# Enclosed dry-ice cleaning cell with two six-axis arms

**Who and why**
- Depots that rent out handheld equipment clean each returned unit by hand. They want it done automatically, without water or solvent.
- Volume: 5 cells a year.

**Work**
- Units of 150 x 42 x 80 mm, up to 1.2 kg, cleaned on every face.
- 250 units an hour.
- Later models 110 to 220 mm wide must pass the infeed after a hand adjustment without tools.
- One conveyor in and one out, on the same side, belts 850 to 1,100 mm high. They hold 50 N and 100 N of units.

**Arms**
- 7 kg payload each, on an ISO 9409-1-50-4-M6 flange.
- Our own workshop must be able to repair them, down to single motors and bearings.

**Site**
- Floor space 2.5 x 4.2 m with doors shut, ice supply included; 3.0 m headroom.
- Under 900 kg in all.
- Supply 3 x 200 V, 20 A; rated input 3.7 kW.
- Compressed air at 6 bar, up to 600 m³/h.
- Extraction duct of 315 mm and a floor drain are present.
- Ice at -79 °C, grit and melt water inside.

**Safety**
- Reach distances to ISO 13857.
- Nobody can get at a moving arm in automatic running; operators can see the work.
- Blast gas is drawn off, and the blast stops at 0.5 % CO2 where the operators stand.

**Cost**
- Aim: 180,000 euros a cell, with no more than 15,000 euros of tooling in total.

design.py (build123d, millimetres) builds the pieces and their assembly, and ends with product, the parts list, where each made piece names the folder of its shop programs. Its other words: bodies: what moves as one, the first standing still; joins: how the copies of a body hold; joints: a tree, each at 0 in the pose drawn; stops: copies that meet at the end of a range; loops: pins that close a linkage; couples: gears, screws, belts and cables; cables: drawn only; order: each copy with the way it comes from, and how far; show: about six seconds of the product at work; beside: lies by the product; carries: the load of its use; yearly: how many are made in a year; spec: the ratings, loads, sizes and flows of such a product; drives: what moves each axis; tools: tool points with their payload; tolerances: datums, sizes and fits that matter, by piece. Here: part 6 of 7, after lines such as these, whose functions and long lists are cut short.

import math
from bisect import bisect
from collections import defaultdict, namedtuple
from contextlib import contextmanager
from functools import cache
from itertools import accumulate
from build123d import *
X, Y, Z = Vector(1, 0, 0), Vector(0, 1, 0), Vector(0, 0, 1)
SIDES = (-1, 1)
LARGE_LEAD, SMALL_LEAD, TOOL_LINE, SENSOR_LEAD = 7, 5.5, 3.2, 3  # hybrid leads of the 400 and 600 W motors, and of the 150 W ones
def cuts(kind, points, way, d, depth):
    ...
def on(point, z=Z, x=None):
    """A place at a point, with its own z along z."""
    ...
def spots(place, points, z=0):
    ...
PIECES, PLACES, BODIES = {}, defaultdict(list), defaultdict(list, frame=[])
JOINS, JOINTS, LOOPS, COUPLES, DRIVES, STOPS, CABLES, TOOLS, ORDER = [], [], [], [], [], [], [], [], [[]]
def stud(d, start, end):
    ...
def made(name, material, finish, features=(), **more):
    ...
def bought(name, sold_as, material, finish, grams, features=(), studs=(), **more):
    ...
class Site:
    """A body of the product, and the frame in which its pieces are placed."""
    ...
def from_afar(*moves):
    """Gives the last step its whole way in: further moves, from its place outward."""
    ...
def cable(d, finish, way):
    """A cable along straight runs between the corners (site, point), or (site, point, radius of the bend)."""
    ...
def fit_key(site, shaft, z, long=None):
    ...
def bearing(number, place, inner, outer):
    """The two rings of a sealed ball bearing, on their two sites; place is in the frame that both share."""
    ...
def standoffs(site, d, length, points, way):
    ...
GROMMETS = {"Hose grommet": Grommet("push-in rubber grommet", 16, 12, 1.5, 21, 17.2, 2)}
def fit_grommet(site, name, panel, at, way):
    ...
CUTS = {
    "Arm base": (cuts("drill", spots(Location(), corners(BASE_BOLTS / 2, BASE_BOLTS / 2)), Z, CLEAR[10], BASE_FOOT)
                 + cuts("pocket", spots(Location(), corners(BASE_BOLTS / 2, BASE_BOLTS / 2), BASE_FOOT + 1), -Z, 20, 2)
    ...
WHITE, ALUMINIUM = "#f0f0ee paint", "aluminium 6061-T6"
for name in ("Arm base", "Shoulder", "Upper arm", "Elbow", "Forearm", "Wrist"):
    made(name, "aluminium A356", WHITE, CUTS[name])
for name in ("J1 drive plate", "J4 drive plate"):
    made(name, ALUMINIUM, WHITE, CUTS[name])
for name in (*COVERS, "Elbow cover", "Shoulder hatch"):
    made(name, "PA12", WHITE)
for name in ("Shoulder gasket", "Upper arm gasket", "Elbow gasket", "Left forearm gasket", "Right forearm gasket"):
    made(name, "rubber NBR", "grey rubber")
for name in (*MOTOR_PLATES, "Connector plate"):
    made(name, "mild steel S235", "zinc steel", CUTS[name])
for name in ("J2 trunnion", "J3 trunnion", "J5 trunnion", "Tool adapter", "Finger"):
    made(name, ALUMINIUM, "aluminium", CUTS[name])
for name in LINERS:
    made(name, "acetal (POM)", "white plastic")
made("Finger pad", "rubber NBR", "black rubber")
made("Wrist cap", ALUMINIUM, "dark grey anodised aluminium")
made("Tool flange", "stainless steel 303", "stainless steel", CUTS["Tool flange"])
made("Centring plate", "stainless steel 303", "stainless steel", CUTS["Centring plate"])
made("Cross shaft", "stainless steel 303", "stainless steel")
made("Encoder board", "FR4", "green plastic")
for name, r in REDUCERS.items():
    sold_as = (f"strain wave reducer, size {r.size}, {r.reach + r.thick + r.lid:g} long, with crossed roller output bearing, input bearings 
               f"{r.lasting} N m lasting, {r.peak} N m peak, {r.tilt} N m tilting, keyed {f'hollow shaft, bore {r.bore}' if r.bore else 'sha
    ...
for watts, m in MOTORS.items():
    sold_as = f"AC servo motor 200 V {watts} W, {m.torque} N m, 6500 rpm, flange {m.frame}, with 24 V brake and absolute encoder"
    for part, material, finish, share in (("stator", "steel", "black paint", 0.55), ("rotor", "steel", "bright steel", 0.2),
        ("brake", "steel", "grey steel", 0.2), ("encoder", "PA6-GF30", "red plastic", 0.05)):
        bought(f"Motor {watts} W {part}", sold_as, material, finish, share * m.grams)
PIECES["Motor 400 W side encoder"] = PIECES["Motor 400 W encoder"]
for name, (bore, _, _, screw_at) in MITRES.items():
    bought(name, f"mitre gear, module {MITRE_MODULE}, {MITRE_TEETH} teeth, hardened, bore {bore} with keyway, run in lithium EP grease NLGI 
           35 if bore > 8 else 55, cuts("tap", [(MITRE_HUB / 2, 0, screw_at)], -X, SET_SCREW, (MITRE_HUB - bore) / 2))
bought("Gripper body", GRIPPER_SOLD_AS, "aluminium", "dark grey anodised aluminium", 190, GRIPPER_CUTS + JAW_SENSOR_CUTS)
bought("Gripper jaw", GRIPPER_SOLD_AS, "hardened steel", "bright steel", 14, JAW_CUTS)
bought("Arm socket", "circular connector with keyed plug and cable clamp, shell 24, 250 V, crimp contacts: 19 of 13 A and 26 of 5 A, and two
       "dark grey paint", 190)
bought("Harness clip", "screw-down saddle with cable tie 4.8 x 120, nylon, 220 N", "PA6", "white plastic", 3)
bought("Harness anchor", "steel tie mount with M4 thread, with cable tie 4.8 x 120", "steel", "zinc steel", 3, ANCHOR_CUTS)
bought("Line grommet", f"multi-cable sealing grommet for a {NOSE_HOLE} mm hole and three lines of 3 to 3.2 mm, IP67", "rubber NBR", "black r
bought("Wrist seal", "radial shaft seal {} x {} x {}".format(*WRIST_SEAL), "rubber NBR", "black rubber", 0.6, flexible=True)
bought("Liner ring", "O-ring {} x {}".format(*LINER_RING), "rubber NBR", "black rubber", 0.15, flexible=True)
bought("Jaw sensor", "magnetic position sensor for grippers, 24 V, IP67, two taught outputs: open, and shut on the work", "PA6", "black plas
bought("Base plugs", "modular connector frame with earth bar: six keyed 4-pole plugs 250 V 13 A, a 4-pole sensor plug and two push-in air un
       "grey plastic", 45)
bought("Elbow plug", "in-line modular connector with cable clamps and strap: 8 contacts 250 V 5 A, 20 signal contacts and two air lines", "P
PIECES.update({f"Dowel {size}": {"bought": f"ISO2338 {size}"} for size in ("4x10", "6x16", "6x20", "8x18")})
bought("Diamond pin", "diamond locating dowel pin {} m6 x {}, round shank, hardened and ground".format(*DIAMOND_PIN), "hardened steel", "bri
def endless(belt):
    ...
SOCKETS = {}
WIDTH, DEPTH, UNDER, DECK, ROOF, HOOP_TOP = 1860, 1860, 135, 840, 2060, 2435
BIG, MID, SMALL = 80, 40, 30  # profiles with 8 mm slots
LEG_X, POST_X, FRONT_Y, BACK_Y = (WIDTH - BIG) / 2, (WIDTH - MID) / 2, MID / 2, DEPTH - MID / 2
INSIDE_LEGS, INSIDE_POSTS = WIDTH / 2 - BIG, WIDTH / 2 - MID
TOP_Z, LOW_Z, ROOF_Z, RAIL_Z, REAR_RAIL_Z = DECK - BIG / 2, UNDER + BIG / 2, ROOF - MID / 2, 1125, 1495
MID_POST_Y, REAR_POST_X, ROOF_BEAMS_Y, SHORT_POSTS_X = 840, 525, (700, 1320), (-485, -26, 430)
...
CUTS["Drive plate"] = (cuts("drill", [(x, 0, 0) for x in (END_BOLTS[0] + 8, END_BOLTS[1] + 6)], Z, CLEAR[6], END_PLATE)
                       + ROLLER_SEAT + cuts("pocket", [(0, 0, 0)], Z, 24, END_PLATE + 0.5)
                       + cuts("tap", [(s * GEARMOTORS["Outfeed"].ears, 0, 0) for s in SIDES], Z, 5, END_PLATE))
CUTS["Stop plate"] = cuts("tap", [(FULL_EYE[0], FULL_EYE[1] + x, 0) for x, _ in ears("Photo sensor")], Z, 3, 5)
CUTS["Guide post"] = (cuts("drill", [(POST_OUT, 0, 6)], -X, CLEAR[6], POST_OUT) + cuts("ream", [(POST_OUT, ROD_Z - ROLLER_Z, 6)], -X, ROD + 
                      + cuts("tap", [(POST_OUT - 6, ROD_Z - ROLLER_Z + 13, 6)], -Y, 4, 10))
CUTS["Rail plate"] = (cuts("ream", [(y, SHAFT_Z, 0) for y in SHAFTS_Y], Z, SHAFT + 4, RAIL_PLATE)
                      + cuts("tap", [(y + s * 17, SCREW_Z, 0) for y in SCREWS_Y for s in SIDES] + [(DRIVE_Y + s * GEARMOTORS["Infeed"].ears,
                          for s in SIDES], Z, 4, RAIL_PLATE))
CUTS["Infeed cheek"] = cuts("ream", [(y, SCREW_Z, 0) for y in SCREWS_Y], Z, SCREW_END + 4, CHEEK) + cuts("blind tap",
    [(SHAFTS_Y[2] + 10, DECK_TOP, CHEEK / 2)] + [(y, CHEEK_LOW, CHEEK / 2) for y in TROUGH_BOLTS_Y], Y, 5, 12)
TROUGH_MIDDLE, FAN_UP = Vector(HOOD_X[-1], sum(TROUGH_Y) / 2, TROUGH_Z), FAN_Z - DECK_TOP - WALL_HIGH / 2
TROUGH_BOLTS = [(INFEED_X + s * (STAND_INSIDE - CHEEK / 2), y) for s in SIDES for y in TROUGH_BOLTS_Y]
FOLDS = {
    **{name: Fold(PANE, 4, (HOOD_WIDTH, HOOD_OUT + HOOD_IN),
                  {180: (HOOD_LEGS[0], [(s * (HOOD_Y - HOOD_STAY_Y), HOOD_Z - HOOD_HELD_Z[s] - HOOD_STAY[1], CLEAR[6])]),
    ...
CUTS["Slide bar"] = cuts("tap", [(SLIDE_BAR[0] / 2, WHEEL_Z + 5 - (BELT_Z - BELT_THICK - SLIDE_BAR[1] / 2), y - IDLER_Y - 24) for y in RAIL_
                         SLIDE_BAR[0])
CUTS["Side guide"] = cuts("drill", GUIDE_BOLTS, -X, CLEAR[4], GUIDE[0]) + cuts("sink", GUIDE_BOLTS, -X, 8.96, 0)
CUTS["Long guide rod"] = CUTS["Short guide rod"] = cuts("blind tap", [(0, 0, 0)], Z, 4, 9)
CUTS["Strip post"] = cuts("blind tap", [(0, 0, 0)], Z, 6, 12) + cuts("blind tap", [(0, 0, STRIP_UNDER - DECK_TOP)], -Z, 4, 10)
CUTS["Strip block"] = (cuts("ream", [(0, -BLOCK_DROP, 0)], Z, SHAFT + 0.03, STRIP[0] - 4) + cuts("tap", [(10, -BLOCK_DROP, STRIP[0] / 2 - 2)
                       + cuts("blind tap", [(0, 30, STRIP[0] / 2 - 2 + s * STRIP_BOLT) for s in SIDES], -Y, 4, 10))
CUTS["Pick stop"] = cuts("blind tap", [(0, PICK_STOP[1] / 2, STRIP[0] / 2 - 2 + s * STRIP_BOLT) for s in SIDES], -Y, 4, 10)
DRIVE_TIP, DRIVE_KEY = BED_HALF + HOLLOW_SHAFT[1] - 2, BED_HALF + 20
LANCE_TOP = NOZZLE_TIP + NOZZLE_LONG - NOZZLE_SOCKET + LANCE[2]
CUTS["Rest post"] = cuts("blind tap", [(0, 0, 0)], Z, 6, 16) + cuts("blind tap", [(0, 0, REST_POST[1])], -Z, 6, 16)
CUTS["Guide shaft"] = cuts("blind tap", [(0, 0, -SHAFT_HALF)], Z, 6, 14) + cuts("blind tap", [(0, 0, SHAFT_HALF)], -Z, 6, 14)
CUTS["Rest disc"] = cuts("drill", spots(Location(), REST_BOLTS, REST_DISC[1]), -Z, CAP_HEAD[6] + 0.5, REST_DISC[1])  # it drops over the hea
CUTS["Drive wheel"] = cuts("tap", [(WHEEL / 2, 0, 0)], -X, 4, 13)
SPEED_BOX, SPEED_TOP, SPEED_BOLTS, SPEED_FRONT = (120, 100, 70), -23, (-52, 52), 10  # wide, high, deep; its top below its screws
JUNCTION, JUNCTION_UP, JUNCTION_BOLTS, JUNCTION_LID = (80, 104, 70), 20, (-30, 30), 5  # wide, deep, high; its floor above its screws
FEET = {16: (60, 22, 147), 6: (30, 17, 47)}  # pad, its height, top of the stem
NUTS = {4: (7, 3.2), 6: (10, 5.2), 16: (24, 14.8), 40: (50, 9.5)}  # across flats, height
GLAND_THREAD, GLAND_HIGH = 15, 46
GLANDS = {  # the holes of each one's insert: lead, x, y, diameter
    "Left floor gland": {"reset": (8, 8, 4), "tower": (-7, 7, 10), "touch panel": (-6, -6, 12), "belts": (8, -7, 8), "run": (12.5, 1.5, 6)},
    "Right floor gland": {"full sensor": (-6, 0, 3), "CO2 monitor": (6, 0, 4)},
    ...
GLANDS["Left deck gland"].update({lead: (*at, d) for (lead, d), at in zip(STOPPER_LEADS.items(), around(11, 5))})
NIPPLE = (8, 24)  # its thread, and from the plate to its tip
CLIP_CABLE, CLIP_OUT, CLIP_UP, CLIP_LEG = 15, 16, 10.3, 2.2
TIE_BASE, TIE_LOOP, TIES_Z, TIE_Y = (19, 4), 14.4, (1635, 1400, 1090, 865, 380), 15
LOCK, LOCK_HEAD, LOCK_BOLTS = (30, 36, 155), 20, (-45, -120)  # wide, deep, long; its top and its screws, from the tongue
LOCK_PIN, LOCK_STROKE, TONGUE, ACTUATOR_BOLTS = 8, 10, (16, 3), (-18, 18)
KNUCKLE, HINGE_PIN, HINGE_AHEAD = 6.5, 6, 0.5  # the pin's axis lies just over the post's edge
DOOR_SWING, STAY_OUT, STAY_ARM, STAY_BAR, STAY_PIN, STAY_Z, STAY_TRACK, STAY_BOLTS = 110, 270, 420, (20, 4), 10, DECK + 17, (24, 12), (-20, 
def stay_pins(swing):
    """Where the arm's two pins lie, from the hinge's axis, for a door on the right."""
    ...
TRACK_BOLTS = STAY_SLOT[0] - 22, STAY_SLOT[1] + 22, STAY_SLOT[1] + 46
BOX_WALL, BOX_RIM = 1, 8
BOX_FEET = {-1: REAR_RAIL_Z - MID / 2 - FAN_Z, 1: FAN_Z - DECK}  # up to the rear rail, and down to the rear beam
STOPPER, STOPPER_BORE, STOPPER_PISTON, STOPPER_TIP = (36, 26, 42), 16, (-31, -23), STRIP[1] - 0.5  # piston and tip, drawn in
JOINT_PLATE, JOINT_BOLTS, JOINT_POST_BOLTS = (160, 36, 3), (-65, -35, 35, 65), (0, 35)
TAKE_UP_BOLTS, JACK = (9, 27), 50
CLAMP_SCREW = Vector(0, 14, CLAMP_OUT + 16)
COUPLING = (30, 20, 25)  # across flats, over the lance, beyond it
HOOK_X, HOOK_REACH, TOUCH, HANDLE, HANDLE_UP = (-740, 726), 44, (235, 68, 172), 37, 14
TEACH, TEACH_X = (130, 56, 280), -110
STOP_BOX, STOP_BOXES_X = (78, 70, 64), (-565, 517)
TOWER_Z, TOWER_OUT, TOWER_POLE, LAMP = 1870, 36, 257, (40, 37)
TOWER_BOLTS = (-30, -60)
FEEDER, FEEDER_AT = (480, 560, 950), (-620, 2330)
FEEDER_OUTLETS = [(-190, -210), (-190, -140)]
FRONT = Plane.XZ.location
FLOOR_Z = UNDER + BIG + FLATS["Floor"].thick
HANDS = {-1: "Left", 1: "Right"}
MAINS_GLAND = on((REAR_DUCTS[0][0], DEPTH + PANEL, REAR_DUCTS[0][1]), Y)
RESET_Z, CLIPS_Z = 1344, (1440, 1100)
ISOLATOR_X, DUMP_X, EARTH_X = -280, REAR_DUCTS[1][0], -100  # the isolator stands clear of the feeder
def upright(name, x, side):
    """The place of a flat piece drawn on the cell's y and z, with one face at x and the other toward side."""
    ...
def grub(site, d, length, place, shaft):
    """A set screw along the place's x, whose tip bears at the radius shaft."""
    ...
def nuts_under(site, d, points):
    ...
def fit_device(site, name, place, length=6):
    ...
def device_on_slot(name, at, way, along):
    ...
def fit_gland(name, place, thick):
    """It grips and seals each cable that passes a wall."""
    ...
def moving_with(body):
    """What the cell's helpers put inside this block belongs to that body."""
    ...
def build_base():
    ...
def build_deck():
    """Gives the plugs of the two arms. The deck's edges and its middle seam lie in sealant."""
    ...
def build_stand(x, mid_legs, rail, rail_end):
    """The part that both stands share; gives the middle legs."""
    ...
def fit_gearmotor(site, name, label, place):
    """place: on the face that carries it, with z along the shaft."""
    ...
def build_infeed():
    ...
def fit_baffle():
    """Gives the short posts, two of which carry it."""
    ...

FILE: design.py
def build_outfeed():
    x, under = OUTFEED_X, STAND_Z - SMALL / 2
    build_stand(x, {s: ("Stand leg", under) for s in SIDES}, "Outfeed stand rail", -2)
    side_x = {s: x + s * OUTFEED_HALF for s in SIDES}
    rails = {s: bar("Outfeed rail", SMALL, (side_x[s] - s * SMALL / 2, ROLLER_Y + RAIL_SHORT, ROLLER_Z),
                    (side_x[s] - s * SMALL / 2, DRIVE_Y - RAIL_SHORT, ROLLER_Z)) for s in SIDES}
    for y in BED_BARS_Y:
        member = bar("Bed bar", SMALL, (side_x[-1] + SMALL, BED_Y + y, ROLLER_Z), (side_x[1] - SMALL, BED_Y + y, ROLLER_Z))
        for s in SIDES:
            bolt(rails[s], member, s > 0)
    for s in SIDES:  # the belt's guide runs between the halves
        half = on((x, BED_Y, ROLLER_Z + SMALL / 2), Z, X * s)
        with bolted(spots(half, BED_BOLTS[0]), Z, Y, BED_THICK, "Countersunk"), bolted(spots(half, BED_BOLTS[1]), Z, X, BED_THICK, "Countersunk"):
            CELL.put("Belt bed", half)

    def fit_roller(roller, name, y, toward):
        """Its bearings are pressed onto the journals on the bench; the plates then slide over their outer rings."""
        with CELL.bench(Y * -toward, 40):
            copy = roller.put(name)
            for s in SIDES:
                rings = bearing(6001, on((side_x[s], y, ROLLER_Z), X * s), Site(body=roller.body), CELL)
                CELL.step(rings, X * s, 60)
                JOINS.append([rings[0], copy, "press"])
        return copy

    def end_plate(s, y, toward, name="End plate"):
        CELL.put(name, on((side_x[s], y, ROLLER_Z), X * s, Y * toward), X * s, 30 if name == "End plate" else 70)

    bolts = lambda s, y, toward, at=END_BOLTS: [(side_x[s], y + toward * v, ROLLER_Z) for v in at]
    idler = CELL.at(on((x, ROLLER_Y, ROLLER_Z), X)).joint("outfeed end roller")
    nose = fit_roller(idler, "End roller", ROLLER_Y, 1)
    stop_y = ROLLER_Y + sum(END_BOLTS) / 2
    for s in SIDES:
        with bolted(bolts(s, ROLLER_Y, 1), X * s, Y, END_PLATE + FLATS["Stop plate"].thick, washers=True):
            end_plate(s, ROLLER_Y, 1)
            CELL.put("Stop plate", Pos(0, ROLLER_Y, ROLLER_Z) * upright("Stop plate", side_x[s] + s * END_PLATE, s), X * s)
    seat = on((side_x[1] + END_PLATE, DRIVE_Y, ROLLER_Z), -X)
    roller = Site(seat * Pos(0, 0, BED_HALF) * Rot(180, 0, 0), "outfeed belt")
    drum = fit_roller(roller, "Drive roller", DRIVE_Y, -1)
    for s, name in zip(SIDES, ("End plate", "Drive plate")):
        with bolted(bolts(s, DRIVE_Y, -1, [c.at.X for c in CUTS[name][:2]]), X * s, Y, END_PLATE):
            end_plate(s, DRIVE_Y, -1, name)
        jack = Vector(side_x[s] + s * END_PLATE / 2, DRIVE_Y - PLATE_TAIL - JACK, ROLLER_Z - JACK_DROP)  # it pushes the loosened plate, to tighten the belt
        start = jack.Y + 6
        with bolted(bolts(s, start, 1, TAKE_UP_BOLTS), X * s, Y, END_PLATE), CELL.bench(X * s, 20):
            CELL.put("Take-up block", on((side_x[s], start, ROLLER_Z), X * s, Y))
            CELL.screws(5, JACK, [jack], -Y)
    fit_key(roller, JOURNAL, DRIVE_KEY)
    fit_gearmotor(CELL, "Outfeed", roller.body, seat)
    belt = CELL.copy("Wide belt", on((x, ROLLER_Y, ROLLER_Z), X, Y))
    endless(belt)
    COUPLES.append({"follows": idler.body, "drive": roller.body, "between": [nose, drum], "belt": belt})

    stop = bar("End stop", SMALL, (side_x[-1] - END_PLATE, stop_y, STOP_Z), (side_x[1] + END_PLATE, stop_y, STOP_Z))
    slot_nuts([(x - 80, stop_y - SMALL / 2, STOP_Z)], -Y, X)
    CELL.put("Knob", on((x - 80, stop_y - SMALL / 2, STOP_Z), -Y), -Y)
    for s in SIDES:
        at, out = member_end(stop, s > 0)
        drill_for(stop, "tap", at, -out, 6, 24)
        CELL.screws(6, 20, [at + out * FLATS["Stop plate"].thick], out, "Button")
        for y in (*BRACKETS_Y, DECK_BRACKET_Y):
            name = "Deck bracket" if y > 0 else "Stand bracket"
            foot, level = BRACKETS[name]
            place = on((side_x[s] + s * FOLDS[name].size[0] / 2, y, level), Z, X * s)
            feet = [(side_x[s] + s * foot, y + k * BRACKET_BOLT, level) for k in SIDES]
            with bolted([(side_x[s], y, ROLLER_Z)], X * s, Y, FOLDS[name].thick):
                if y < 0:
                    slot_nuts(feet, Z, Y)
                CELL.put(name, place, X * s, 30)
            CELL.screws(6, 14 if y > 0 else 10, [Vector(p) + Z * FOLDS[name].thick for p in feet], head="Button")
            if y > 0:
                from_afar(X * s * 12, Z * 300)
                nuts_under(CELL, 6, [Vector(p) - Z * DECK_SHEET for p in feet])
        for y in GUIDE_STATIONS:
            with bolted([(side_x[s], y, ROLLER_Z)], X * s, Y, POST_OUT, "Cap"):
                CELL.put("Guide post", on((side_x[s], y + s * 6, ROLLER_Z), Y * -s, X * s), X * s, 20)
        with CELL.bench(X * -s, 50):
            CELL.put("Side guide", on((x + s * (GUIDE_INSIDE + GUIDE[0] / 2), GUIDE_Y[0], ROD_Z), Y, X * -s))
            for y in GUIDE_STATIONS:
                CELL.put("Long guide rod" if y == GUIDE_STATIONS[0] else "Short guide rod", on((x + s * (GUIDE_INSIDE + GUIDE[0]), y, ROD_Z), X * s), X * s)
            CELL.screws(4, 25, [(x + s * GUIDE_INSIDE, y, ROD_Z) for y in GUIDE_STATIONS], X * -s, "Countersunk")
        for y in GUIDE_STATIONS:
            grub(CELL, 4, 8, on((side_x[s] + s * (POST_OUT - 6), y, ROD_Z), X, Z), ROD / 2)
    for s, length in zip(SIDES, HOOD_STANDOFFS):
        at = Vector(side_x[s], HOOD_STAY_Y, ROLLER_Z)
        slot_nuts([at], X * s, Y)
        CELL.put("Washer", on(at, X * s), X * s, 20)
        standoffs(CELL, 6, length, [at + X * s * WASHER[2]], X * s)
        for step in ORDER[-1][-3:]:  # they are lowered in beside the guide
            step["path"] = [tuple(Vector(step.pop("from")) * (step.pop("travel") + 15)), (0, 0, 150)]
    SOCKETS["full sensor"] = fit_device(CELL, "Photo sensor",
        on((side_x[-1] - END_PLATE - FLATS["Stop plate"].thick, ROLLER_Y + FULL_EYE[0], ROLLER_Z + FULL_EYE[1]), -X, Z))


def build_cabinet(sides, shorts):
    """Gives the posts that the doors shut against."""
    hoops, jambs = {}, {}
    for s in SIDES:
        name, place = "Left hoop" if s < 0 else "Right hoop", Pos(s * POST_X, FRONT_Y, DECK)
        hoops[s] = Member(name, CELL.put(name, place), place, MID, 0)
        gusset((s * POST_X, MID, DECK), Y, Z)
        gusset((s * POST_X, DEPTH - MID, DECK), -Y, Z)
    span = lambda name, size, y, z, way=Z: bar(name, size, (-INSIDE_POSTS, y, z), (INSIDE_POSTS, y, z), way)
    rail, rear_rail = span("Front rail", SMALL, FRONT_Y, RAIL_Z), span("Rear rail", MID, BACK_Y, REAR_RAIL_Z)
    centre = bar("Centre post", SMALL, (0, FRONT_Y, RAIL_Z + SMALL / 2), (0, FRONT_Y, ROOF))
    bolt(rail, centre, 0)
    for post in shorts:
        bolt(rail, post, 1)
    rears = [bar("Rear post", MID, (s * REAR_POST_X, BACK_Y, REAR_RAIL_Z + MID / 2), (s * REAR_POST_X, BACK_Y, ROOF - MID)) for s in SIDES]
    for s in SIDES:  # the centre post parts the two halves
        bar("Front roof beam", MID, (s * SMALL / 2, FRONT_Y, ROOF_Z), (s * INSIDE_POSTS, FRONT_Y, ROOF_Z))
    in_beams, in_post = [(x, MID, ROOF_Z) for x in JOINT_BOLTS], [(0, FRONT_Y + SMALL / 2, ROOF_Z - z) for z in JOINT_POST_BOLTS]
    with bolted(in_beams, Y, X, JOINT_PLATE[2]), bolted(in_post, Y, Z, JOINT_PLATE[2] + (MID - SMALL) / 2):
        CELL.put("Joint plate", on((0, MID, ROOF_Z), Y), Y)
    head = span("Rear roof beam", MID, BACK_Y, ROOF_Z)
    eaves = {}
    for s, rear in zip(SIDES, rears):
        bolt(hoops[s], rail, s > 0)
        bolt(hoops[s], rear_rail, s > 0)
        bolt(rear_rail, rear, 0)
        bolt(head, rear, 1)
        for y in (FRONT_Y, BACK_Y):
            gusset((s * INSIDE_POSTS, y, ROOF), X * -s, Z)
        post = bar("Side post", MID, (s * POST_X, MID_POST_Y, DECK), (s * POST_X, MID_POST_Y, ROOF - MID))
        eaves[s] = bar("Left roof beam" if s < 0 else "Right roof beam", MID, (s * POST_X, MID, ROOF_Z), (s * POST_X, DEPTH - MID, ROOF_Z))
        jambs.update({("Front", s): hoops[s].copy, ("Rear", s): post.copy})
        bolt(sides[s], post, 0)
        bolt(eaves[s], post, 1)
        for end in (0, 1):
            bolt(hoops[s], eaves[s], end)
    for name, y in zip(("Roof tie", "Nozzle beam"), ROOF_BEAMS_Y):
        beam = span(name, MID, y, ROOF_Z)
        for s in SIDES:
            bolt(eaves[s], beam, s > 0)
    for s in SIDES:
        x, back = s * NOZZLE_X, ROOF_BEAMS_Y[1] + SMALL / 2
        bolt(beam, bar("Nozzle hanger", SMALL, (x, ROOF_BEAMS_Y[1], ROOF - MID - HANGER), (x, ROOF_BEAMS_Y[1], ROOF - MID), Y), 1)
        gusset((x - s * SMALL / 2, ROOF_BEAMS_Y[1], ROOF - MID), X * -s, -Z)
        clamps, levels = [], (ROOF - MID - HANGER + 20, ROOF - MID - 90)
        for z in levels:
            with bolted([(x, back, z + 21)], Y, Z, 4):
                clamps.append(CELL.put("Lance clamp", on((x, back, z), Y, Z), Y))
        with CELL.bench(-Z, 220):
            lance = CELL.put("Lance", Pos(x, NOZZLE_Y, LANCE_TOP - LANCE[2]))
            JOINS.append([CELL.put("Nozzle", Pos(x, NOZZLE_Y, NOZZLE_TIP), -Z), lance, "weld"])  # TIG, all round
        CELL.screws(5, 25, [(on((x, back, z), Y, Z) * Pos(CLAMP_SCREW)).position for z in levels], X)
        JOINS.extend([clamp, lance, "clamp"] for clamp in clamps)
        JOINS.append([CELL.put("Hose coupling", Pos(x, NOZZLE_Y, LANCE_TOP)), lance, "crimp"])  # its nut draws a cutting ring onto the tube
    wall_y = DEPTH - MID
    with bolted([(x, wall_y, REAR_RAIL_Z) for x in WALL_BOLTS], -Y, X, PANEL):
        CELL.put("Splash wall", Pos(0, wall_y, DECK_TOP + WALL_HIGH / 2) * FRONT, Z, 1250)
    CELL.screws(6, 12, [(s * x, y, DECK_TOP + PANEL) for s in SIDES for x, y in DECK_BOLTS[1::2]], head="Button")
    box = CELL.at(on((0, wall_y, FAN_Z), Y))
    head, foot = ([(s * BOX_FOOT, BACK_Y, FAN_Z - way * reach) for s in SIDES] for way, reach in BOX_FEET.items())
    with bolted(head, -Z, X, 3), bolted(foot, Z, X, 3):
        box.step([box.copy("Filter box"), box.copy("Filter", Pos(0, 0, BOX_RIM))], Z, 60)
    fan = SOCKETS["fan"] = box.at(Pos(0, 0, FILTER_BOX[2]))
    fan.put("Fan")
    fan.screws(6, 10, spots(Location(), FAN_BOLTS, FAN_FLANGE))
    standoffs(box, 6, DEFLECTOR_OUT, spots(Location(), DEFLECTOR_BOLTS, -PANEL), -Z)
    plate = box.at(Pos(0, 0, -PANEL - DEFLECTOR_OUT - FLATS["Deflector"].thick))
    plate.put("Deflector", way=-Z)
    plate.screws(6, 10, spots(Location(), DEFLECTOR_BOLTS), -Z, "Button")
    return jambs


def glaze(name, middle=None, side=1):
    """A pane or panel on its holders; middle: the place of an opening that isn't in the front."""
    x0, x1, z0, z1, thick, edges = OPENINGS[name]
    site = CELL.at(middle or Pos(side * (x0 + x1) / 2, FRONT_Y, (z0 + z1) / 2))
    for kind, place in holders_in(x1 - x0, z1 - z0, edges):
        own = site.at(place)
        run, off = (Z, X) if own.point((0, 0, 0)) == Vector(-INSIDE_POSTS, FRONT_Y, DECK) else (X, Z)  # the side beam has no slot there
        with bolted([own.point(run * HOLDERS[kind][2])], own.way(off), own.way(run), 3, clear=128):
            own.put(kind, way=(X + Z).normalized(), travel=140)
    pane = site.put(name, Pos(0, -HOLDER_FACE, 0) * FRONT, -Y, 30)
    points = [(x, -HOLDER_FACE - thick, z) for x, z, _ in FLATS[name].holes]
    if thick == PANEL:
        site.screws(5, 8, points, -Y, "Button")
    else:
        on_plastic(site, 5, 10, points, -Y)
    return pane


def fit_front_panels():
    panels = [glaze("Front panel", side=s) for s in SIDES]
    JOINS.append([CELL.put("Name plate", Pos(759, FRONT_Y - HOLDER_FACE - PANEL, 704) * FRONT, -Y), panels[1], "glue"])


def fit_hoods():
    """Each hangs under the front rail; near its mouth the long leg is screwed to the conveyor, and the short one to a stay."""
    for s, name in ((1, "Right hood"), (-1, "Left hood")):
        x, z = HOOD_X[s], HOOD_HELD_Z[s]
        long, short = (Vector(x + k * s * HOOD_WIDTH / 2, HOOD_STAY_Y, z) for k in SIDES)
        if s > 0:
            CELL.put("Hood stay", on(short - X * (PANE + HOOD_STAY[0]), X, Y), X)
            CELL.screws(6, 14, [short - X * PANE], X, "Button")
        else:
            slot_nuts([short - X * HOOD_STAY[0]], X, Y)
            CELL.put("Hood stay", on(short - X * HOOD_STAY[0], X, Y), X)
            CELL.put("Infeed trough", Pos(TROUGH_MIDDLE), -Z, TROUGH_TOPS[0] - DECK + 100)
            from_afar(-X * WIDTH / 2)
            on_plastic(CELL, 6, 18, [short + X * PANE], X)
            on_plastic(CELL, 5, 12, spots(Location(), TROUGH_BOLTS, TROUGH_Z), -Z)
            slot_nuts([long - X * PANE], X, Y)
        with bolted([(x + k * HOOD_BOLTS, FRONT_Y, HOOD_Z) for k in SIDES], -Z, X, PANE, washers=True), CELL.bench(-Y, 40):
            hood = CELL.put(name, on((x, HOOD_Y, HOOD_Z), -Z, X * -s))
            if s > 0:
                JOINS.append([CELL.put("Hood filler", upright("Hood filler", long.X + PANE, 1), X), hood, "glue"])
        # The lip comes after the screws under the front rail, which go in through the mouth
        JOINS.append([CELL.put(name.replace("hood", "lip"), Pos(0, FILLER[0] - HOOD_OUT, 0) * FRONT, -Y), hood, "glue"])
        on_plastic(CELL, 6, 12, [long], X * -s)
        on_plastic(CELL, 6, 12, [short + Z * HOOD_STAY[1] + X * PANE * (s < 0)], X)

def hang_door(bay, s, jamb):
    """A frame of profiles under its pane. It is built on the bench with its hinges, which are then screwed to the post behind it."""
    (near, far), (low, high), stiles, out = DOOR_BAYS[bay], DOOR_Z, door_stiles(bay), X * s
    face_x, x = s * WIDTH / 2, s * (WIDTH - SMALL) / 2
    hinges = [on((face_x + s * HINGE_OUT, far + HINGE_AHEAD, z), Z * s, out) for z in HINGES_Z]
    hinge_bolts = lambda y: [(face_x, y, z + k * HINGE_BOLT) for z in HINGES_Z for k in SIDES]
    door = CELL.joint(f"{HANDS[s]} {bay} door".lower(), Pos(hinges[0].position), Z * s, range=[0, DOOR_SWING], holds_by="hand").body
    lock = SOCKETS[f"{bay} door", s] = CELL.at(Pos(s * POST_X, near, LOCK_Z))
    pin = lock.joint(f"{door} lock", Pos(0, LOCK[1] / 2, 0), kind="slide", range=[0, LOCK_STROKE])
    with bolted([lock.point((0, 0, z)) for z in LOCK_BOLTS], Y, Z, LOCK[1] - 7, "Cap"):
        parts = [lock.copy("Guard lock"), pin.copy("Lock bolt")]
        lock.step(parts, Y)
    DRIVES.append({"joint": pin.body, "by": parts, "rated": 10, "peak": 10, "speed": 200})
    eye, runner = (Vector(hinges[0].position.X + s * p.X, far + HINGE_AHEAD + p.Y, STAY_Z) for p in stay_pins(0))
    stay = Site(body=door).joint(f"{door} stay", on(eye, Z, runner - eye))
    with bolted([(runner.X, far + HINGE_AHEAD + y, DECK) for y in TRACK_BOLTS], Z, Y, STAY_TRACK[1]):
        track, arm = CELL.copy("Stay track", Pos(runner.X, far + HINGE_AHEAD, DECK)), stay.copy("Stay arm")
        CELL.step([track, arm, Site(body=door).copy("Stay pivot", on(eye, Z, out))])
    LOOPS.append({"between": ["frame", stay.body], "type": "slot", "at": tuple(runner), "axis": (0, 0, 1), "along": (0, 1, 0)})
    at_pivot = [Vector(x - s * SMALL / 2, eye.Y + y, low + SMALL / 2) for y in STAY_BOLTS]
    with bolted(hinge_bolts(far + MID / 2), out, Z, HINGE_LEAF), CELL.bench(out, 100), moving_with(door):
        uprights = [bar("Door stile", SMALL, (x, y, low + SMALL), (x, y, high - SMALL), out) for y in stiles]
        for end, z in enumerate((low + SMALL / 2, high - SMALL / 2)):
            rail = bar(f"{bay} door rail", SMALL, (x, near + DOOR_GAP, z), (x, far - DOOR_GAP, z), out)
            for stile in uprights:
                bolt(rail, stile, end)
        slot_nuts(at_pivot, -out, Y)
        with bolted([(x, stiles[0] - SMALL / 2, LOCK_Z + z) for z in ACTUATOR_BOLTS], -Y, Z, 3):
            CELL.put("Guard actuator", on((s * POST_X, near, LOCK_Z), Z * s, out), -Y)
        in_stiles, in_rails = ([(face_x, y, z) for y, z in points] for points in door_bolts(bay))
        with bolted([(face_x, stiles[0], PULL_Z + k * PULL_BOLT) for k in SIDES], out, Z, PANE + 3):
            with bolted(in_stiles, out, Z, PANE, washers=True), bolted(in_rails, out, Y, PANE, washers=True):
                pane = CELL.put(f"{bay} door pane", upright(f"{bay} door pane", face_x, s), out)
            CELL.put("Door pull", on((face_x + s * PANE, stiles[0], PULL_Z), out, -Z * s), out)
        with bolted(hinge_bolts(stiles[1]), out, Z, HINGE_LEAF):
            for place in hinges:
                CELL.step([Site().copy("Hinge leaf", place), CELL.copy("Hinge wing", place)], out)
    Site(body=door).screws(6, 10, [p - out * STAY_BAR[1] for p in at_pivot], -out, "Button")
    STOPS.extend([{"joint": door, "at": 0, "between": [pane, jamb]}, {"joint": door, "at": DOOR_SWING, "between": [arm, track]}])


def build_skin(jambs):
    """The four side doors are the way in, and a guard lock holds each shut until both arms stand. The other panes are fixed guards."""
    for name in ("Left lower pane", "Right lower pane"):
        glaze(name)
    for s in SIDES:
        glaze("Upper pane", side=s)
        with bolted([(s * WIDTH / 2, DEPTH / 2 + y, z) for y, z in BASE_PANEL_BOLTS], X * s, Z, SIDE_SHEET):
            side = CELL.put("Side panel", Pos(0, DEPTH / 2, 0) * upright("Side panel", s * WIDTH / 2, s), X * s)
        for bay in DOOR_BAYS:
            hang_door(bay, s, jambs[bay, s])
        for z in TIES_Z * (s < 0):
            JOINS.append([CELL.put("Cable tie", on((-WIDTH / 2 - SIDE_SHEET * (z < DECK), TIE_Y, z), -X, Y), -X), jambs["Front", s] if z > DECK else side, "glue"])
    in_posts, in_rails = ([(x, DEPTH, z) for x, z in points] for points in REAR_PANE_BOLTS)
    with bolted(in_posts, Y, Z, PANE, washers=True), bolted(in_rails, Y, X, PANE, washers=True):
        CELL.put("Rear pane", Pos(0, DEPTH + PANE, 0) * FRONT, Y)
    with bolted([(x, DEPTH, z) for x, z in REAR_PANEL_BOLTS[-1]], Y, Z, PANEL), CELL.bench(Y, 40):
        panel = CELL.put("Rear panel", Pos(0, DEPTH + PANEL, 0) * FRONT, Y)
        SOCKETS["mains gland"] = fit_gland("Mains gland", MAINS_GLAND, PANEL)
        fit_grommet(CELL, "Hose grommet", panel, (REAR_DUCTS[1][0], DEPTH + PANEL, REAR_DUCTS[1][1]), Y)
    with bolted([(x, DEPTH, z) for x, z in REAR_PANEL_BOLTS[1]], Y, Z, PANEL):  # no cable passes it, and the feeder stands clear of it
        CELL.put("Service panel", Pos(0, DEPTH + PANEL, 0) * FRONT, Y)
    with bolted([(x, ROOF_BEAMS_Y[1], ROOF) for x in PANE_BOLTS_X], Z, X, PANE, washers=True):
        for name, way in zip(ROOF_BOLTS, (1, -1)):  # each slides in from the side, between the hoop's legs
            along, over = (spots(Location(), points, ROOF) for points in roof_bolts(name))
            with bolted(along, Z, Y, PANE, washers=True), bolted(over, Z, X, PANE, washers=True):
                ORDER[-1].append({"put": [CELL.copy(name, Pos(0, 0, ROOF))], "path": [[0, 0, 60], [0, way * 60, 0], [WIDTH + 100, 0, 0]]})
    face_y = FRONT_Y - SMALL / 2
    with bolted([(SHORT_POSTS_X[1], face_y, z) for _, z, _ in FLATS["Blue strip"].holes], -Y, Z, PANEL):
        CELL.put("Blue strip", Pos(SHORT_POSTS_X[1], face_y, 0) * FRONT, -Y)


def build_controls():
    dial = SOCKETS["speed controller"] = CELL.at(Pos(INFEED_X - 50, STAND_MID - SMALL / 2, STAND_Z) * FRONT)
    with bolted([dial.point((u, 0, 0)) for u in SPEED_BOLTS], -Y, X, EAR):
        dial.step([dial.copy("Speed controller"), dial.copy("Speed display")], Z, 80)
        from_afar(-Z * 80, -X * WIDTH / 2)
    face_y = FRONT_Y - SMALL / 2
    hooks = []
    for x, y, z, out in (*((x, face_y, RAIL_Z, -Y) for x in HOOK_X), (TEACH_X, DEPTH, TOP_Z + 20, Y)):
        with bolted([(x, y, z)], out, X, 4, "Cap"):
            hooks.append(CELL.put("Hook", on((x, y, z), out, Z.cross(out)), out))
    hung = SOCKETS["touch panel"] = CELL.at(Pos(HOOK_X[0], face_y - HOOK_REACH + 6, RAIL_Z + HANDLE_UP))
    parts = [hung.copy("Touch panel"), hung.copy("Touch screen"), hung.copy("Touch gland", Pos(0, 0, -HANDLE - TOUCH[2]))]
    ORDER[-1].append({"put": parts, "path": [[0, 0, 12.5], [0, -60, 0]]})
    JOINS.extend([[parts[0], hooks[0], "rests"], [parts[1], parts[0], "glue"]])
    hung = SOCKETS["pendant"] = CELL.at(on((TEACH_X, DEPTH + HOOK_REACH - 6, TOP_Z + 20 + HANDLE_UP), Z, -X))
    pendant = hung.copy("Teach pendant")
    ORDER[-1].append({"put": [pendant], "path": [[0, 0, 12.5], [0, 60, 0]]})
    JOINS.append([pendant, hooks[2], "rests"])
    for s, x in zip(SIDES, STOP_BOXES_X):
        site = SOCKETS["stop", s] = CELL.at(Pos(x, face_y, RAIL_Z + GUSSET_HOLE))
        with bolted([(x, face_y, RAIL_Z)], -Y, X, GUSSET_WALL, "Cap"):
            site.put("Gusset", on((0, 0, 0), -Z, -Y), -Y)
        top = Pos(0, -3 - STOP_BOX[1] / 2, STOP_BOX[2])
        site.step([site.copy("Stop box"), site.copy("Stop ring", top), site.copy("Stop button", top),
                   site.copy("Stop grommet", on((-s * STOP_BOX[0] / 2, -3 - STOP_BOX[1] / 2, STOP_BOX[2] / 2), X * -s))])
        site.screws(6, 12, [(0, -GUSSET_HOLE, -GUSSET_WALL)], -Z)
    device_on_slot("Tower connector", (-POST_X, 0, TOWER_Z + 65), -Y, Z)
    tower = SOCKETS["tower"] = CELL.at(Pos(-POST_X, 0, TOWER_Z))
    with bolted([tower.point((0, 0, z)) for z in TOWER_BOLTS], -Y, Z, 3):
        stack = [tower.copy(name, Pos(0, -TOWER_OUT, TOWER_POLE + 75 + k * LAMP[1]))
                 for k, name in enumerate(("Green lamp", "Amber lamp", "Red lamp", "Tower cap"))]
        tower.step([tower.copy("Tower pole"), *stack], -Y)
    device_on_slot("Reset button", (-POST_X, 0, RESET_Z), -Y, Z)
    SOCKETS["CO2 monitor"] = device_on_slot("CO2 monitor", (OUTFEED_X, STAND_MID, STAND_Z - SMALL / 2), -Z, X)  # below the mouth, where the gas would fall
    SOCKETS["dump valve"] = device_on_slot("Dump valve", (DUMP_X, DEPTH, TOP_Z + 20), Y, X)
    SOCKETS["isolator"] = device_on_slot("Isolator", (ISOLATOR_X, DEPTH, TOP_Z + 20), Y, X)
    for z in CLIPS_Z:
        with bolted([(-POST_X, DEPTH, z)], Y, Z, CLIP_LEG):
            CELL.put("Cable clip", on((-POST_X, DEPTH, z), Y, -X), Y)
    CELL.put("Ice feeder", Pos(FEEDER_AT), Y)


SIDE_BEAMS, FRONT_BEAM = build_base()
PLUGS = build_deck()
SHORT_POSTS = fit_baffle()
fit_front_panels()
build_infeed()
build_outfeed()
build_skin(build_cabinet(SIDE_BEAMS, SHORT_POSTS))
fit_hoods()
build_controls()

# ---------------------------------------------------------------- the cell: cables and hoses

WIRE_Y, UNDER_PLATE = BACKPLATE_Y + 135, FLOOR_Z + 55  # the plane in which the leads run, behind the switchgear; their way forward, under it


def run(d, finish, *points):
    """A cable of the cell; a point that is no (site, point) stands still."""
    cable(d, finish, [p if isinstance(p[0], Site) else (CELL, p) for p in points])


def hose(d, finish, first, points, last, rest=None):
    """Hangs in a smooth bow through the points; first and last are its ways at the ends. It may go on as the cable rest."""
    points = [Vector(p) for p in points]
    ways = [first, *((b - a).normalized() + (c - b).normalized() for a, b, c in zip(points, points[1:], points[2:])), last]
    CABLES.append({"d": d, "finish": finish, "through": [["frame", [round(v, 2) for v in p], [round(v, 4) for v in Vector(t).normalized()]]
        for p, t in zip(points, ways)]})
    CABLES[-1]["through"] += rest["through"] if rest else []


def terminal(name, up, aside, layer=0):
    """From a terminal on a device's front straight back to the plane of the leads."""
    long, wide, high = DEVICES[name.removesuffix(" 2")].size
    p = SOCKETS[name].point((up * 0.35 * long, aside * 0.25 * wide, high - min(4, high / 15)))
    return [tuple(p), (p.X, WIRE_Y + 10 * layer, p.Z)]


def home(name, up, aside=0, layer=3):
    return terminal(name, up, aside, layer)[::-1]


def from_floor(side, lead):
    """From the shop's floor up through a gland in the base's floor."""
    u, v, d = GLANDS[f"{HANDS[side]} floor gland"][lead]
    x, y, _ = SOCKETS["floor gland", side].point((u, v, 0))
    return [(x, y - 160, d / 2), (x, y, d / 2), (x, y, FLOOR_Z + GLAND_HIGH + 40)]


def into_deck(side, lead):
    """Down through the deck's front gland, and back under beams and backplate to the switchgear."""
    u, v, d = GLANDS[f"{HANDS[side]} deck gland"][lead]
    x, y, _ = SOCKETS["deck gland", side].point((u, v, 0))
    top, low = DECK_TOP + GLAND_HIGH + 30 - side * u, UNDER_PLATE - v
    return [(x + side * 100, y, DECK_TOP + d / 2), (x + side * 45, y, top), (x, y, top), (x, y, low), (x, WIRE_Y + 10, low)]


def into_rear(lead):
    """From behind the cabinet in through the mains gland."""
    u, v, _ = GLANDS["Mains gland"][lead]
    return [tuple(SOCKETS["mains gland"].point((u, v, z))) for z in (GLAND_HIGH + 75, -110)]


def wire_switchgear():
    for d, a, b in ((10, ("Breaker", 1, 0.8), ("Contactor", 0.9, 0)), (10, ("Contactor", -0.9, 0, 1), ("Contactor 2", -0.9, 0, 1)),
                    (10, ("Contactor 2", 0.9, 0, 2), ("Terminals", 1, 0, 2)), (10, ("Breaker", -1, -0.8, 3), ("Terminals", 0.3, 0, 3)),
                    (7, ("Breaker", -1, 0.8, 4), ("Power supply", -1, -1, 4)), (7, ("Power supply", -0.7, 1, 1), ("Terminals", 0.8, 0, 1)),
                    (5, ("Terminals", 0.65, 0, 3), ("Safety relay", -1, -1, 3)), (5, ("Safety relay", -1, 1, 1), ("Sequencer", 1, 1, 1)),
                    (4, ("Safety relay", 1, -1, 0), ("Contactor 2", 0, 1)), (4, ("Safety relay", 0.6, -1, 1), ("Contactor", 0, 1, 1)),
                    (10, ("Terminals", 0.45, 0), ("Sequencer", 1, -1)),
                    (5, ("Sequencer", 0, -1, 2), ("Valve block", 1, 1, 2))):
        run(d, "grey plastic", *terminal(*a), *terminal(*b)[::-1])
    tag, bar_end = SOCKETS["earth"].point((24, 0, 3.2)), terminal("Terminals", 0.95, 0.9, 5)
    run(4, "#8fb81e plastic", *bar_end, (tag.X, bar_end[1][1], 620), tuple(tag - Z * 50), tuple(tag))
    for k, s in enumerate(SIDES):
        rear, z = CONTROLLER_AT[1] + DEVICES["Arm controller"].size[1] / 2, UNDER_PLATE
        for d, x, source in ((10, 450, terminal("Terminals", -1 + 0.15 * k, 0, 4)), (7, 490, terminal("Sequencer", -1, 1 - 0.6 * k, 5)),
                             (6, 530, terminal("Safety relay", 1, k, 5))):
            run(d, "black rubber", *source, (s * x, source[1][1], z), (s * x, rear, z))
        plug = PLUGS[s].point((0, 0, 0))
        run(16, "black rubber", tuple(plug), (plug.X, ARM_DUCT[1], plug.Z), (plug.X, ARM_DUCT[1], z + 20), (plug.X, rear, z + 20))
        for side in SIDES:
            air, x = terminal("Valve block", -1 + 0.2 * k, side, 1), plug.X + GLANDS["Arm gland"][side][0]
            run(TOOL_LINE, "blue plastic", *air, (x, air[1][1], z), (x, ARM_DUCT[1], z), (CELL, (x, ARM_DUCT[1], plug.Z), 45),
                (x, plug.Y, plug.Z))
        drain, (x, y) = SOCKETS["drain", s].point((0, 0, NIPPLE[1])), FLOOR_DRAIN  # melt water leaves the arm's well for the shop's floor drain
        run(GROMMETS["Hose grommet"].bore, "blue plastic", tuple(drain), (drain.X, drain.Y, 680), (s * x, y, 430), (s * x, y, 20))


def wire_operator_parts():
    gland = SOCKETS["touch panel"].point((0, 0, -HANDLE - TOUCH[2] - 22))
    coil = [(-745 + (62 + 2 * k) * math.cos(a), -140 + (138 + 2 * k) * math.sin(a), 34 - 2 * k) for k in range(15) for a in [math.radians(120 + 60 * k)]]
    run(12, "black rubber", *from_floor(-1, "touch panel"), *home("Sequencer", 0, 0, 4))
    hose(12, "black rubber", -Z, [gland, (-732, -40, 770), (-742, -40, 590), (-746, -50, 425), (-660, -70, 290), (-645, -40, 160), (-700, -15, 70), *coil,
        (-680, -310, 6), (-620, -120, 6), (-560, 300, 6), (-260, 1150, 6)], Y, CABLES.pop())
    hose(5, "grey plastic", -Z, [(-POST_X, -TOWER_OUT, TOWER_Z - 14), (-924, -36, 1800), (-884, -36, 1757), (-838, -34, 1790), (-868, -42, 1826),
        (-912, -46, 1796), (-884, -44, 1752), (-832, -30, 1796), (-842, -16, 1872), (-880, -7, 1930), (10 - POST_X, -7, TOWER_Z + 65)], -X)
    out = -WIDTH / 2 - TIE_BASE[1] - TIE_LOOP / 2
    tied = lambda y: [(out, y, DECK - 30), (out - SIDE_SHEET, y, TIES_Z[-1] + 80), (out - SIDE_SHEET, y, 220)]
    run(10, "black rubber", (-POST_X - 10, -7, TOWER_Z + 65), (out - 20, -7, TOWER_Z + 65), (out, TIE_Y + 2, TOWER_Z - 60), *tied(TIE_Y + 2), (out - 25, 70, 5),
        (-800, 420, 5), *from_floor(-1, "tower"), *home("Sequencer", 1, 0, 4))
    run(4, "black rubber", (-POST_X - 12, -10, RESET_Z), (out, -10, RESET_Z), (out, TIE_Y - 5, RESET_Z - 100), *tied(TIE_Y - 5),
        (out - 40, 70, 2), (-800, 440, 2), *from_floor(-1, "reset"), *home("Safety relay", -0.5, -1))
    pendant = SOCKETS["pendant"].point((0, 0, -HANDLE - TEACH[2]))
    behind, inside = into_rear("pendant")  # its cable is long enough to reach every door; drawn short
    run(6, "black rubber", tuple(pendant), (pendant.X, pendant.Y, 120), (behind[0], behind[1], 120), behind, inside, *home("Safety relay", 0.6, 0))
    for s, x, down, along in ((-1, STOP_BOXES_X[0], -461, -468), (1, STOP_BOXES_X[1], 404, 425)):
        y, z = FRONT_Y - SMALL / 2 - 3 - STOP_BOX[1] / 2, RAIL_Z + GUSSET_HOLE + STOP_BOX[2] / 2
        run(4, "grey plastic", (x - s * (STOP_BOX[0] / 2 + 3), y, z), (x - s * 60, y, z), (down, -12, RAIL_Z - 45), (down, 60, RAIL_Z - 60),
            (along, 70, DECK_TOP + 2), (along, DECK_DUCT[1] - 40, DECK_TOP + 2),
            *into_deck(s, "stop"), *home("Safety relay", 0.1 + 0.2 * s, -1))
        for lane, (lead, (x, y)) in enumerate(zip(("front sensor", "side sensor"), SENSOR_POSTS), 1):
            run(3, "black rubber", (s * (x + 7), y, DECK_TOP + 180), (s * (x + 24), y, DECK_TOP + 180), (s * (x + 32), y, DECK_TOP + 2),
                (s * (822 + 4 * lane), y + 20, DECK_TOP + 2), (s * (822 + 4 * lane), DECK_DUCT[1] + 5 * lane, DECK_TOP + 2),
                *into_deck(s, lead), *home("Sequencer", -0.3 * lane, 0.3 * s))
        for lane, lead in enumerate(("Front door", "Rear door")):
            x, y, z = SOCKETS[lead, s].point((0, 12, LOCK_HEAD - LOCK[2]))
            run(5, "black rubber", (x, y, z), (x, y, DECK + 170), (s * 880, y, DECK + 110), (s * 880, y, DECK_TOP + 2.5), (s * 838, y + 50 - 100 * lane, DECK_TOP + 2.5),
                (s * 838, DECK_DUCT[1] + 16 + 6 * lane, DECK_TOP + 2.5), *into_deck(s, lead), *home("Safety relay", 0.1 + 0.2 * s, lane, 2))


def wire_conveyors():
    for k, (label, s, lead) in enumerate((("left infeed belt", -1, "belt"), ("right infeed belt", -1, "second belt"), ("outfeed belt", 1, "belt"))):
        motor = SOCKETS[label]
        end, ahead = motor.point((0, 0, 0)), motor.point((0, 0, 30))
        run(5, "black rubber", (motor, (0, 0, 0)), (motor, (0, 0, 30)), (motor, Plane(motor.frame).to_local_coords(ahead + Vector(0, 50, 20))),
            (min(end.X, -260) if s < 0 else end.X, 590, DECK_TOP + 60), *into_deck(s, lead), *home("Terminals", -0.6 + 0.12 * k))
    for k, (name, y) in enumerate(EYES_Y.items()):
        sensor, x = SOCKETS[name], -385 - 6 * k
        run(3, "black rubber", (sensor, (0, 0, 26)), (sensor, (0, 0, 42)), (x, y + 8, DECK_TOP + 25), (x + 20, 560 + 6 * k, DECK_TOP + 2), *into_deck(-1, name),
            *home("Sequencer", 0.5 - 0.15 * k, 0.6))
    for k, (name, side) in enumerate((name, side) for name in ("gate", "clamp") for side in SIDES):  # one line drives each rod out, and one in
        port = [(SOCKETS[name], (side * 8, 0, -STOPPER[2] - z)) for z in (0, 20)]
        x, y, _ = SOCKETS[name].point(port[1][1])
        x += 4 * side
        run(TOOL_LINE, "blue plastic", *port, (x + 30 * (name == "gate"), y + 30, DECK_TOP + 2), (x + 30, 572 + 4 * k, DECK_TOP + 2), *into_deck(-1, (name, side)),
            *home("Valve block", -0.6 + 0.2 * (k // 2), side, 1))
    eye = SOCKETS["full sensor"].point((0, 0, 26))
    run(3, "black rubber", tuple(eye), (-10, eye.Y, eye.Z), (-10, eye.Y + 60, 880), (2, STAND_MID - 30, 850), (2, STAND_MID, 1.5), (2, 100, 1.5), *from_floor(1, "full sensor"),
        *home("Sequencer", 0.5, 1))
    gas, leg = SOCKETS["CO2 monitor"].point((0, -DEVICES["CO2 monitor"].size[1] / 2, 15)), OUTFEED_X - STAND_HALF - SMALL / 2
    run(4, "black rubber", tuple(gas), tuple(gas + Y * 20), (leg - 4, gas.Y + 20, gas.Z - 40), (leg - 4, STAND_MID + 10, 700), (leg - 4, STAND_MID + 10, 2),
        (leg - 4, 140, 2), *from_floor(1, "CO2 monitor"), *home("Safety relay", -0.5, 0))
    dial = SOCKETS["speed controller"].point((-SPEED_BOX[0] / 2, SPEED_TOP - SPEED_BOX[1] / 2, -20))
    box = SOCKETS["junction box"].point((JUNCTION[1] / 2, -JUNCTION_UP - 16, 14))
    run(8, "black rubber", tuple(dial), tuple(dial - X * 35), tuple(dial + Vector(-35, -70, 0)), (box.X, box.Y + 180, dial.Z), (box.X, box.Y + 80, box.Z), tuple(box))
    run(8, "black rubber", tuple(box + Z * 20), tuple(box + Vector(0, 100, 20)), (box.X + 8, STAND_MID, dial.Z), (box.X + 8, STAND_MID, 4),
        *from_floor(-1, "belts"), *home("Terminals", 0.1, 0, 4))
    start = dial + Y * 25
    run(6, "black rubber", tuple(start), (box.X + 8, start.Y, start.Z), (box.X + 8, STAND_MID + 10, 600), (box.X + 8, STAND_MID + 10, 3),
        *from_floor(-1, "run"), *home("Sequencer", 0.5, -0.6))


def wire_supplies():
    post, back, (inlet, outlet) = -POST_X - CLIP_OUT, DEPTH + CLIP_UP, (SOCKETS["isolator"].point((u, k * 45, 40)) for k, u in zip(SIDES, (-50, 30)))
    run(CLIP_CABLE, "white plastic", (post, back, 2100), (post, back, CLIPS_Z[1] - 80), tuple(inlet + Z * 90), tuple(inlet))
    hose(CLIP_CABLE, "white plastic", (-0.6, 0.5, -0.6),
         [(-560, 1440, 2802), (-675, 1560, 2657), (-797, 1700, 2548), (-870, 1850, 2462), (-905, back + 14, 2330)], -Z, CABLES.pop())
    run(CLIP_CABLE, "white plastic", tuple(outlet), tuple(outlet - Z * 110), *into_rear("mains"), *home("Breaker", 0, -0.6, 4))
    feeder = Vector(FEEDER_AT) - Y * FEEDER[1] / 2
    run(8, "black rubber", (feeder.X + 160, feeder.Y, 400), (feeder.X + 160, DEPTH + 130, 400), *into_rear("feeder"), *home("Terminals", -0.2, 0, 4))
    fan, dump, (wide, high, deep) = SOCKETS["fan"], SOCKETS["dump valve"], DEVICES["Dump valve"].size
    run(7, "black rubber", (fan, (-FAN[1] / 2, 0, 125)), (fan, (-FAN[1] / 2 - 45, 0, 125)), (fan, (-FAN[1] / 2 - 45, 480, 40)), *into_rear("fan"),
        *home("Terminals", -0.35, 0, 5))
    run(FAN[0], "zinc steel", (fan, (0, 0, FAN[2])), (fan, (0, 0, FAN[2] + 500)))  # spiral duct, to the shop's extraction
    run(5, "black rubber", (dump, (wide / 2, 0, 90)), (dump, (wide / 2 + 60, 0, 90)), (dump, (wide / 2 + 90, 200, 120)), *into_rear("dump valve"),
        *home("Safety relay", 0.6, 1, 4))
    main, blast, tap = (dump.point((u, high / 2, deep / 2)) for u in (-32, 32, 0))
    run(28, "black rubber", tuple(main), (main.X, main.Y, 14), (main.X - 400, main.Y, 14))  # from the shop's air main
    run(28, "black rubber", tuple(blast), (blast.X, blast.Y, 300), (blast.X, feeder.Y, 300))
    run(12, "blue plastic", tuple(tap), (tap.X, tap.Y, REAR_DUCTS[1][1]), (tap.X, WIRE_Y + 40, REAR_DUCTS[1][1]), *home("Valve block", 0, -1, 4))
    tops = [Vector(FEEDER_AT) + Vector(x, y, FEEDER[2] + 60) for x, y in FEEDER_OUTLETS]
    hose(40, "black rubber", Z, [(-NOZZLE_X, NOZZLE_Y, LANCE_TOP + COUPLING[2]), (-NOZZLE_X, NOZZLE_Y, ROOF), (-NOZZLE_X, NOZZLE_Y, ROOF + 50),
        (-451, 1400, 2257), (-510, 1480, 2411), (-610, 1580, 2543), (-756, 1720, 2628), (-936, 1850, 2580), (-1007, 1900, 2460), (-1005, 1930, 2220),
        (-940, 1970, 1850), (-925, 1980, 1480), tops[0]], -Z)
    hose(40, "black rubber", Z, [(NOZZLE_X, NOZZLE_Y, LANCE_TOP + COUPLING[2]), (NOZZLE_X, NOZZLE_Y, ROOF), (NOZZLE_X, NOZZLE_Y, ROOF + 50), (383, 1380, 2258),
        (306, 1420, 2402), (152, 1480, 2541), (-84, 1560, 2647), (-370, 1650, 2692), (-631, 1740, 2692), (-839, 1830, 2662), (-1000, 1930, 2550),
        (-1055, 1980, 2344), (-965, 2040, 1850), (-940, 2055, 1480), tops[1]], -Z)


wire_switchgear()
wire_operator_parts()
wire_conveyors()
wire_supplies()

# ---------------------------------------------------------------- the cell: parts list

STAINLESS, BLUE = "stainless steel 304", "#0b4fc4 paint"
for name in (*BARS, "Left hoop", "Right hoop", "Slide bar"):
    made(name, "aluminium 6063-T6", "aluminium", CUTS[name])
for material, finish, names in (
    ("PET", "clear", ("Upper pane", "Left lower pane", "Right lower pane", "Front door pane", "Rear door pane", "Rear pane", "Front roof pane",
                      "Rear roof pane", "Left hood", "Right hood", "Infeed trough", "Outfeed baffle", "Hood filler",
                      "Left lip", "Right lip")),
    ("steel DC01", BLUE, ("Front panel", "Side panel", "Rear panel", "Service panel", "Blue strip")),
    ("steel DC01", "#8b9492 paint", ("Shelf", "Floor")),
    ("mild steel S235", "zinc steel", ("Backplate", "Arm plate", "Foot plate", "Stand bracket", "Deck bracket")),
    ("aluminium 5052-H32", "aluminium", ("Left deck", "Right deck", "Name plate", "Belt bed", "Centre strip", "Drip roof")),
    ("foam", "black rubber", ("Tray mat",)),
    (ALUMINIUM, "aluminium", ("Rest plate", "Rest post", "End plate", "Drive plate", "Stop plate", "Guide post", "Rail plate", "Infeed cheek", "Shaft lug",
                              "Pick stop", "Strip block", "Drive wheel", "Hood stay", "Strip post")),
    ("acetal (POM)", "white plastic", ("Lane guide", "Side guide")),
    ("acetal (POM)", "#e6dfc4 plastic", ("Rest disc",)),
    (STAINLESS, "#27343f paint", ("Splash wall", "Deflector")),
    (STAINLESS, "stainless steel", ("Debris tray", "Tray end", "Lance", "Nozzle", "Long guide rod", "Short guide rod", "Guide shaft")),
    ("free-cutting steel 11SMnPb30", "zinc steel", ("End roller", "Drive roller")),
):
    for name in names:
        made(name, material, finish, CUTS[name])
made("Rest top", ALUMINIUM, "#4f8c96 paint")

PIECES.update({f"Nut M{d}": {"bought": f"ISO4032 M{d}"} for d in (4, 6, 16)})
for name, d in DEVICES.items():
    bought(name, d.sold_as, "steel" if d.grams > 5000 else "ABS", d.finish, d.grams)
for name, g in GEARMOTORS.items():
    bought(f"{name} gearmotor", g.sold_as, "steel", "dark grey paint", 0.95 * g.grams)
    bought(f"{name} gearmotor shaft", g.sold_as, "steel", "bright steel", round(0.0062 * g.shaft**2 * (g.reach + 20)) if g.reach else 55)
for d, (pad, high, top) in FEET.items():
    bought(f"Foot M{d}", f"all-steel levelling foot, stem M{d} x {top - high}, pad {pad}, for {800 if d > 6 else 80} kg", "steel", "zinc steel",
           380 if d > 6 else 35, studs=[stud(d, (0, 0, high), (0, 0, top))])
for size in (SMALL, BIG):
    bought(f"End cap {size}", f"end cap for profile {size} x {size}", "PA6", "#a9b2b4 plastic", round(size * size * 0.0035))
for name in HOLDERS:
    bought(name, f"panel holder for slot 8, {name.split()[0].lower()} type, die-cast", "zinc", "zinc steel", 40, holder_thread(name))
LEAD_SET = f"lead screw set Tr{LEAD_SCREW} x {LEAD}, right- and left-hand, with machined ends and flanged brass nuts"
IDLER, STOP_STATION = f"flanged idler wheel {WHEEL} with ball bearings and M6 stud", "emergency stop station, 40 mm head, twist release, 2 NC"
TOWER, PENDANT, SENSOR_STAND = "signal tower 24 V, three LED lamps, with pole and bracket", "touch panel 24 V, 8.4 inch, in a pendant case", "photoelectric sensor 24 V on a stand"
bought("Hammer nut", "hammer nut for profile 30, slot 8, M6, steel", "mild steel", "zinc steel", 3.2, cuts("tap", [(0, 0, 1.6)], -Z, 6, 5.8))
bought("Gusset", "gusset bracket 35 x 35 x 28 for slot 8, die-cast", "aluminium", "aluminium", 28)
bought("Castor", "swivel castor with top plate, 75 mm nylon wheel, 200 kg", "steel", "zinc steel", 560)
GLAND_SOLD_AS = f"cable gland M{GLAND} x 1.5, IP65, with multi-hole insert and locknut, nylon"
for name in GLANDS:
    bought(name, GLAND_SOLD_AS, "PA6", "light grey plastic", 85, studs=[stud(GLAND, (0, 0, 0), (0, 0, -GLAND_THREAD))])
bought("Gland nut", GLAND_SOLD_AS, "PA6", "light grey plastic", 10, cuts("tap", [(0, 0, 0)], Z, GLAND, NUTS[GLAND][1]))
bought("Drain nipple", "hose nipple M10 for 9 mm hose, with sealing ring", "brass", "brass", 15, studs=[stud(10, (0, 0, 0), (0, 0, -NIPPLE[0]))])
bought("Washer", "heavy washer DIN 7349 M6, 17 x 3", "steel", "zinc steel", 4.6)
bought("Wide washer", "wide washer ISO 7093 M5, 15 x 1", "steel", "zinc steel", 1.2)
bought("Deck seal", "closed-cell foam strip {} x {}, self-adhesive".format(*DECK_SEAL), "EPDM foam", "black rubber", 55)
bought("Cable clip", f"rubber-lined steel P-clip for {CLIP_CABLE} mm cable and an M6 screw", "steel", "zinc steel", 13)
bought("Cable tie", "cable tie 3.6 x 140, nylon, 180 N, on a self-adhesive base", "PA6", "white plastic", 1.6)
bought("Earth tag", "ring terminal M6 for 4 mm2, with a toothed washer that bites through the anodising", "copper", "zinc steel", 3)
SWITCH_BOX, SPEED_UNIT = "aluminium junction box with terminals, selector switch, screwed lid and wall foot", "speed setter with dial, display and run inputs for three brushless motors, 24 V 5 A"
bought("Junction box", SWITCH_BOX, "aluminium", "#cfc9bd paint", 480)
bought("Selector knob", SWITCH_BOX, "PA6", "black plastic", 10)
bought("Speed controller", SPEED_UNIT, "ABS", "light grey plastic", 560)
bought("Speed display", SPEED_UNIT, "PC", "black plastic", 9)
GUARD_LOCK = "guard locking switch 24 V, locked by a spring and released by a solenoid, holds 2000 N, 2 NC for the door and 2 for the bolt, with hand release"
bought("Guard lock", GUARD_LOCK, "PA6-GF30", "black plastic", 330)
bought("Lock bolt", GUARD_LOCK, "stainless steel", "stainless steel", 12)
bought("Guard actuator", "tongue for the guard locking switch, on its bracket", "stainless steel", "stainless steel", 60)
for name in ("Hinge leaf", "Hinge wing"):
    bought(name, f"door hinge for profiles {MID} and {SMALL}, slot 8, die-cast", "zinc", "black paint", 65)
DOOR_STAY = f"sliding door stay with end stop, arm {STAY_ARM}, for slot 8"
bought("Stay track", DOOR_STAY, "aluminium", "aluminium", 290)
bought("Stay arm", DOOR_STAY, "steel", "zinc steel", 280)
bought("Stay pivot", DOOR_STAY, "steel", "zinc steel", 125)
STOPPER_SOLD_AS = f"stopper cylinder, double-acting, bore {STOPPER_BORE}, stroke {STOPPER_STROKE}, 120 N at 6 bar, rod with rubber tip"
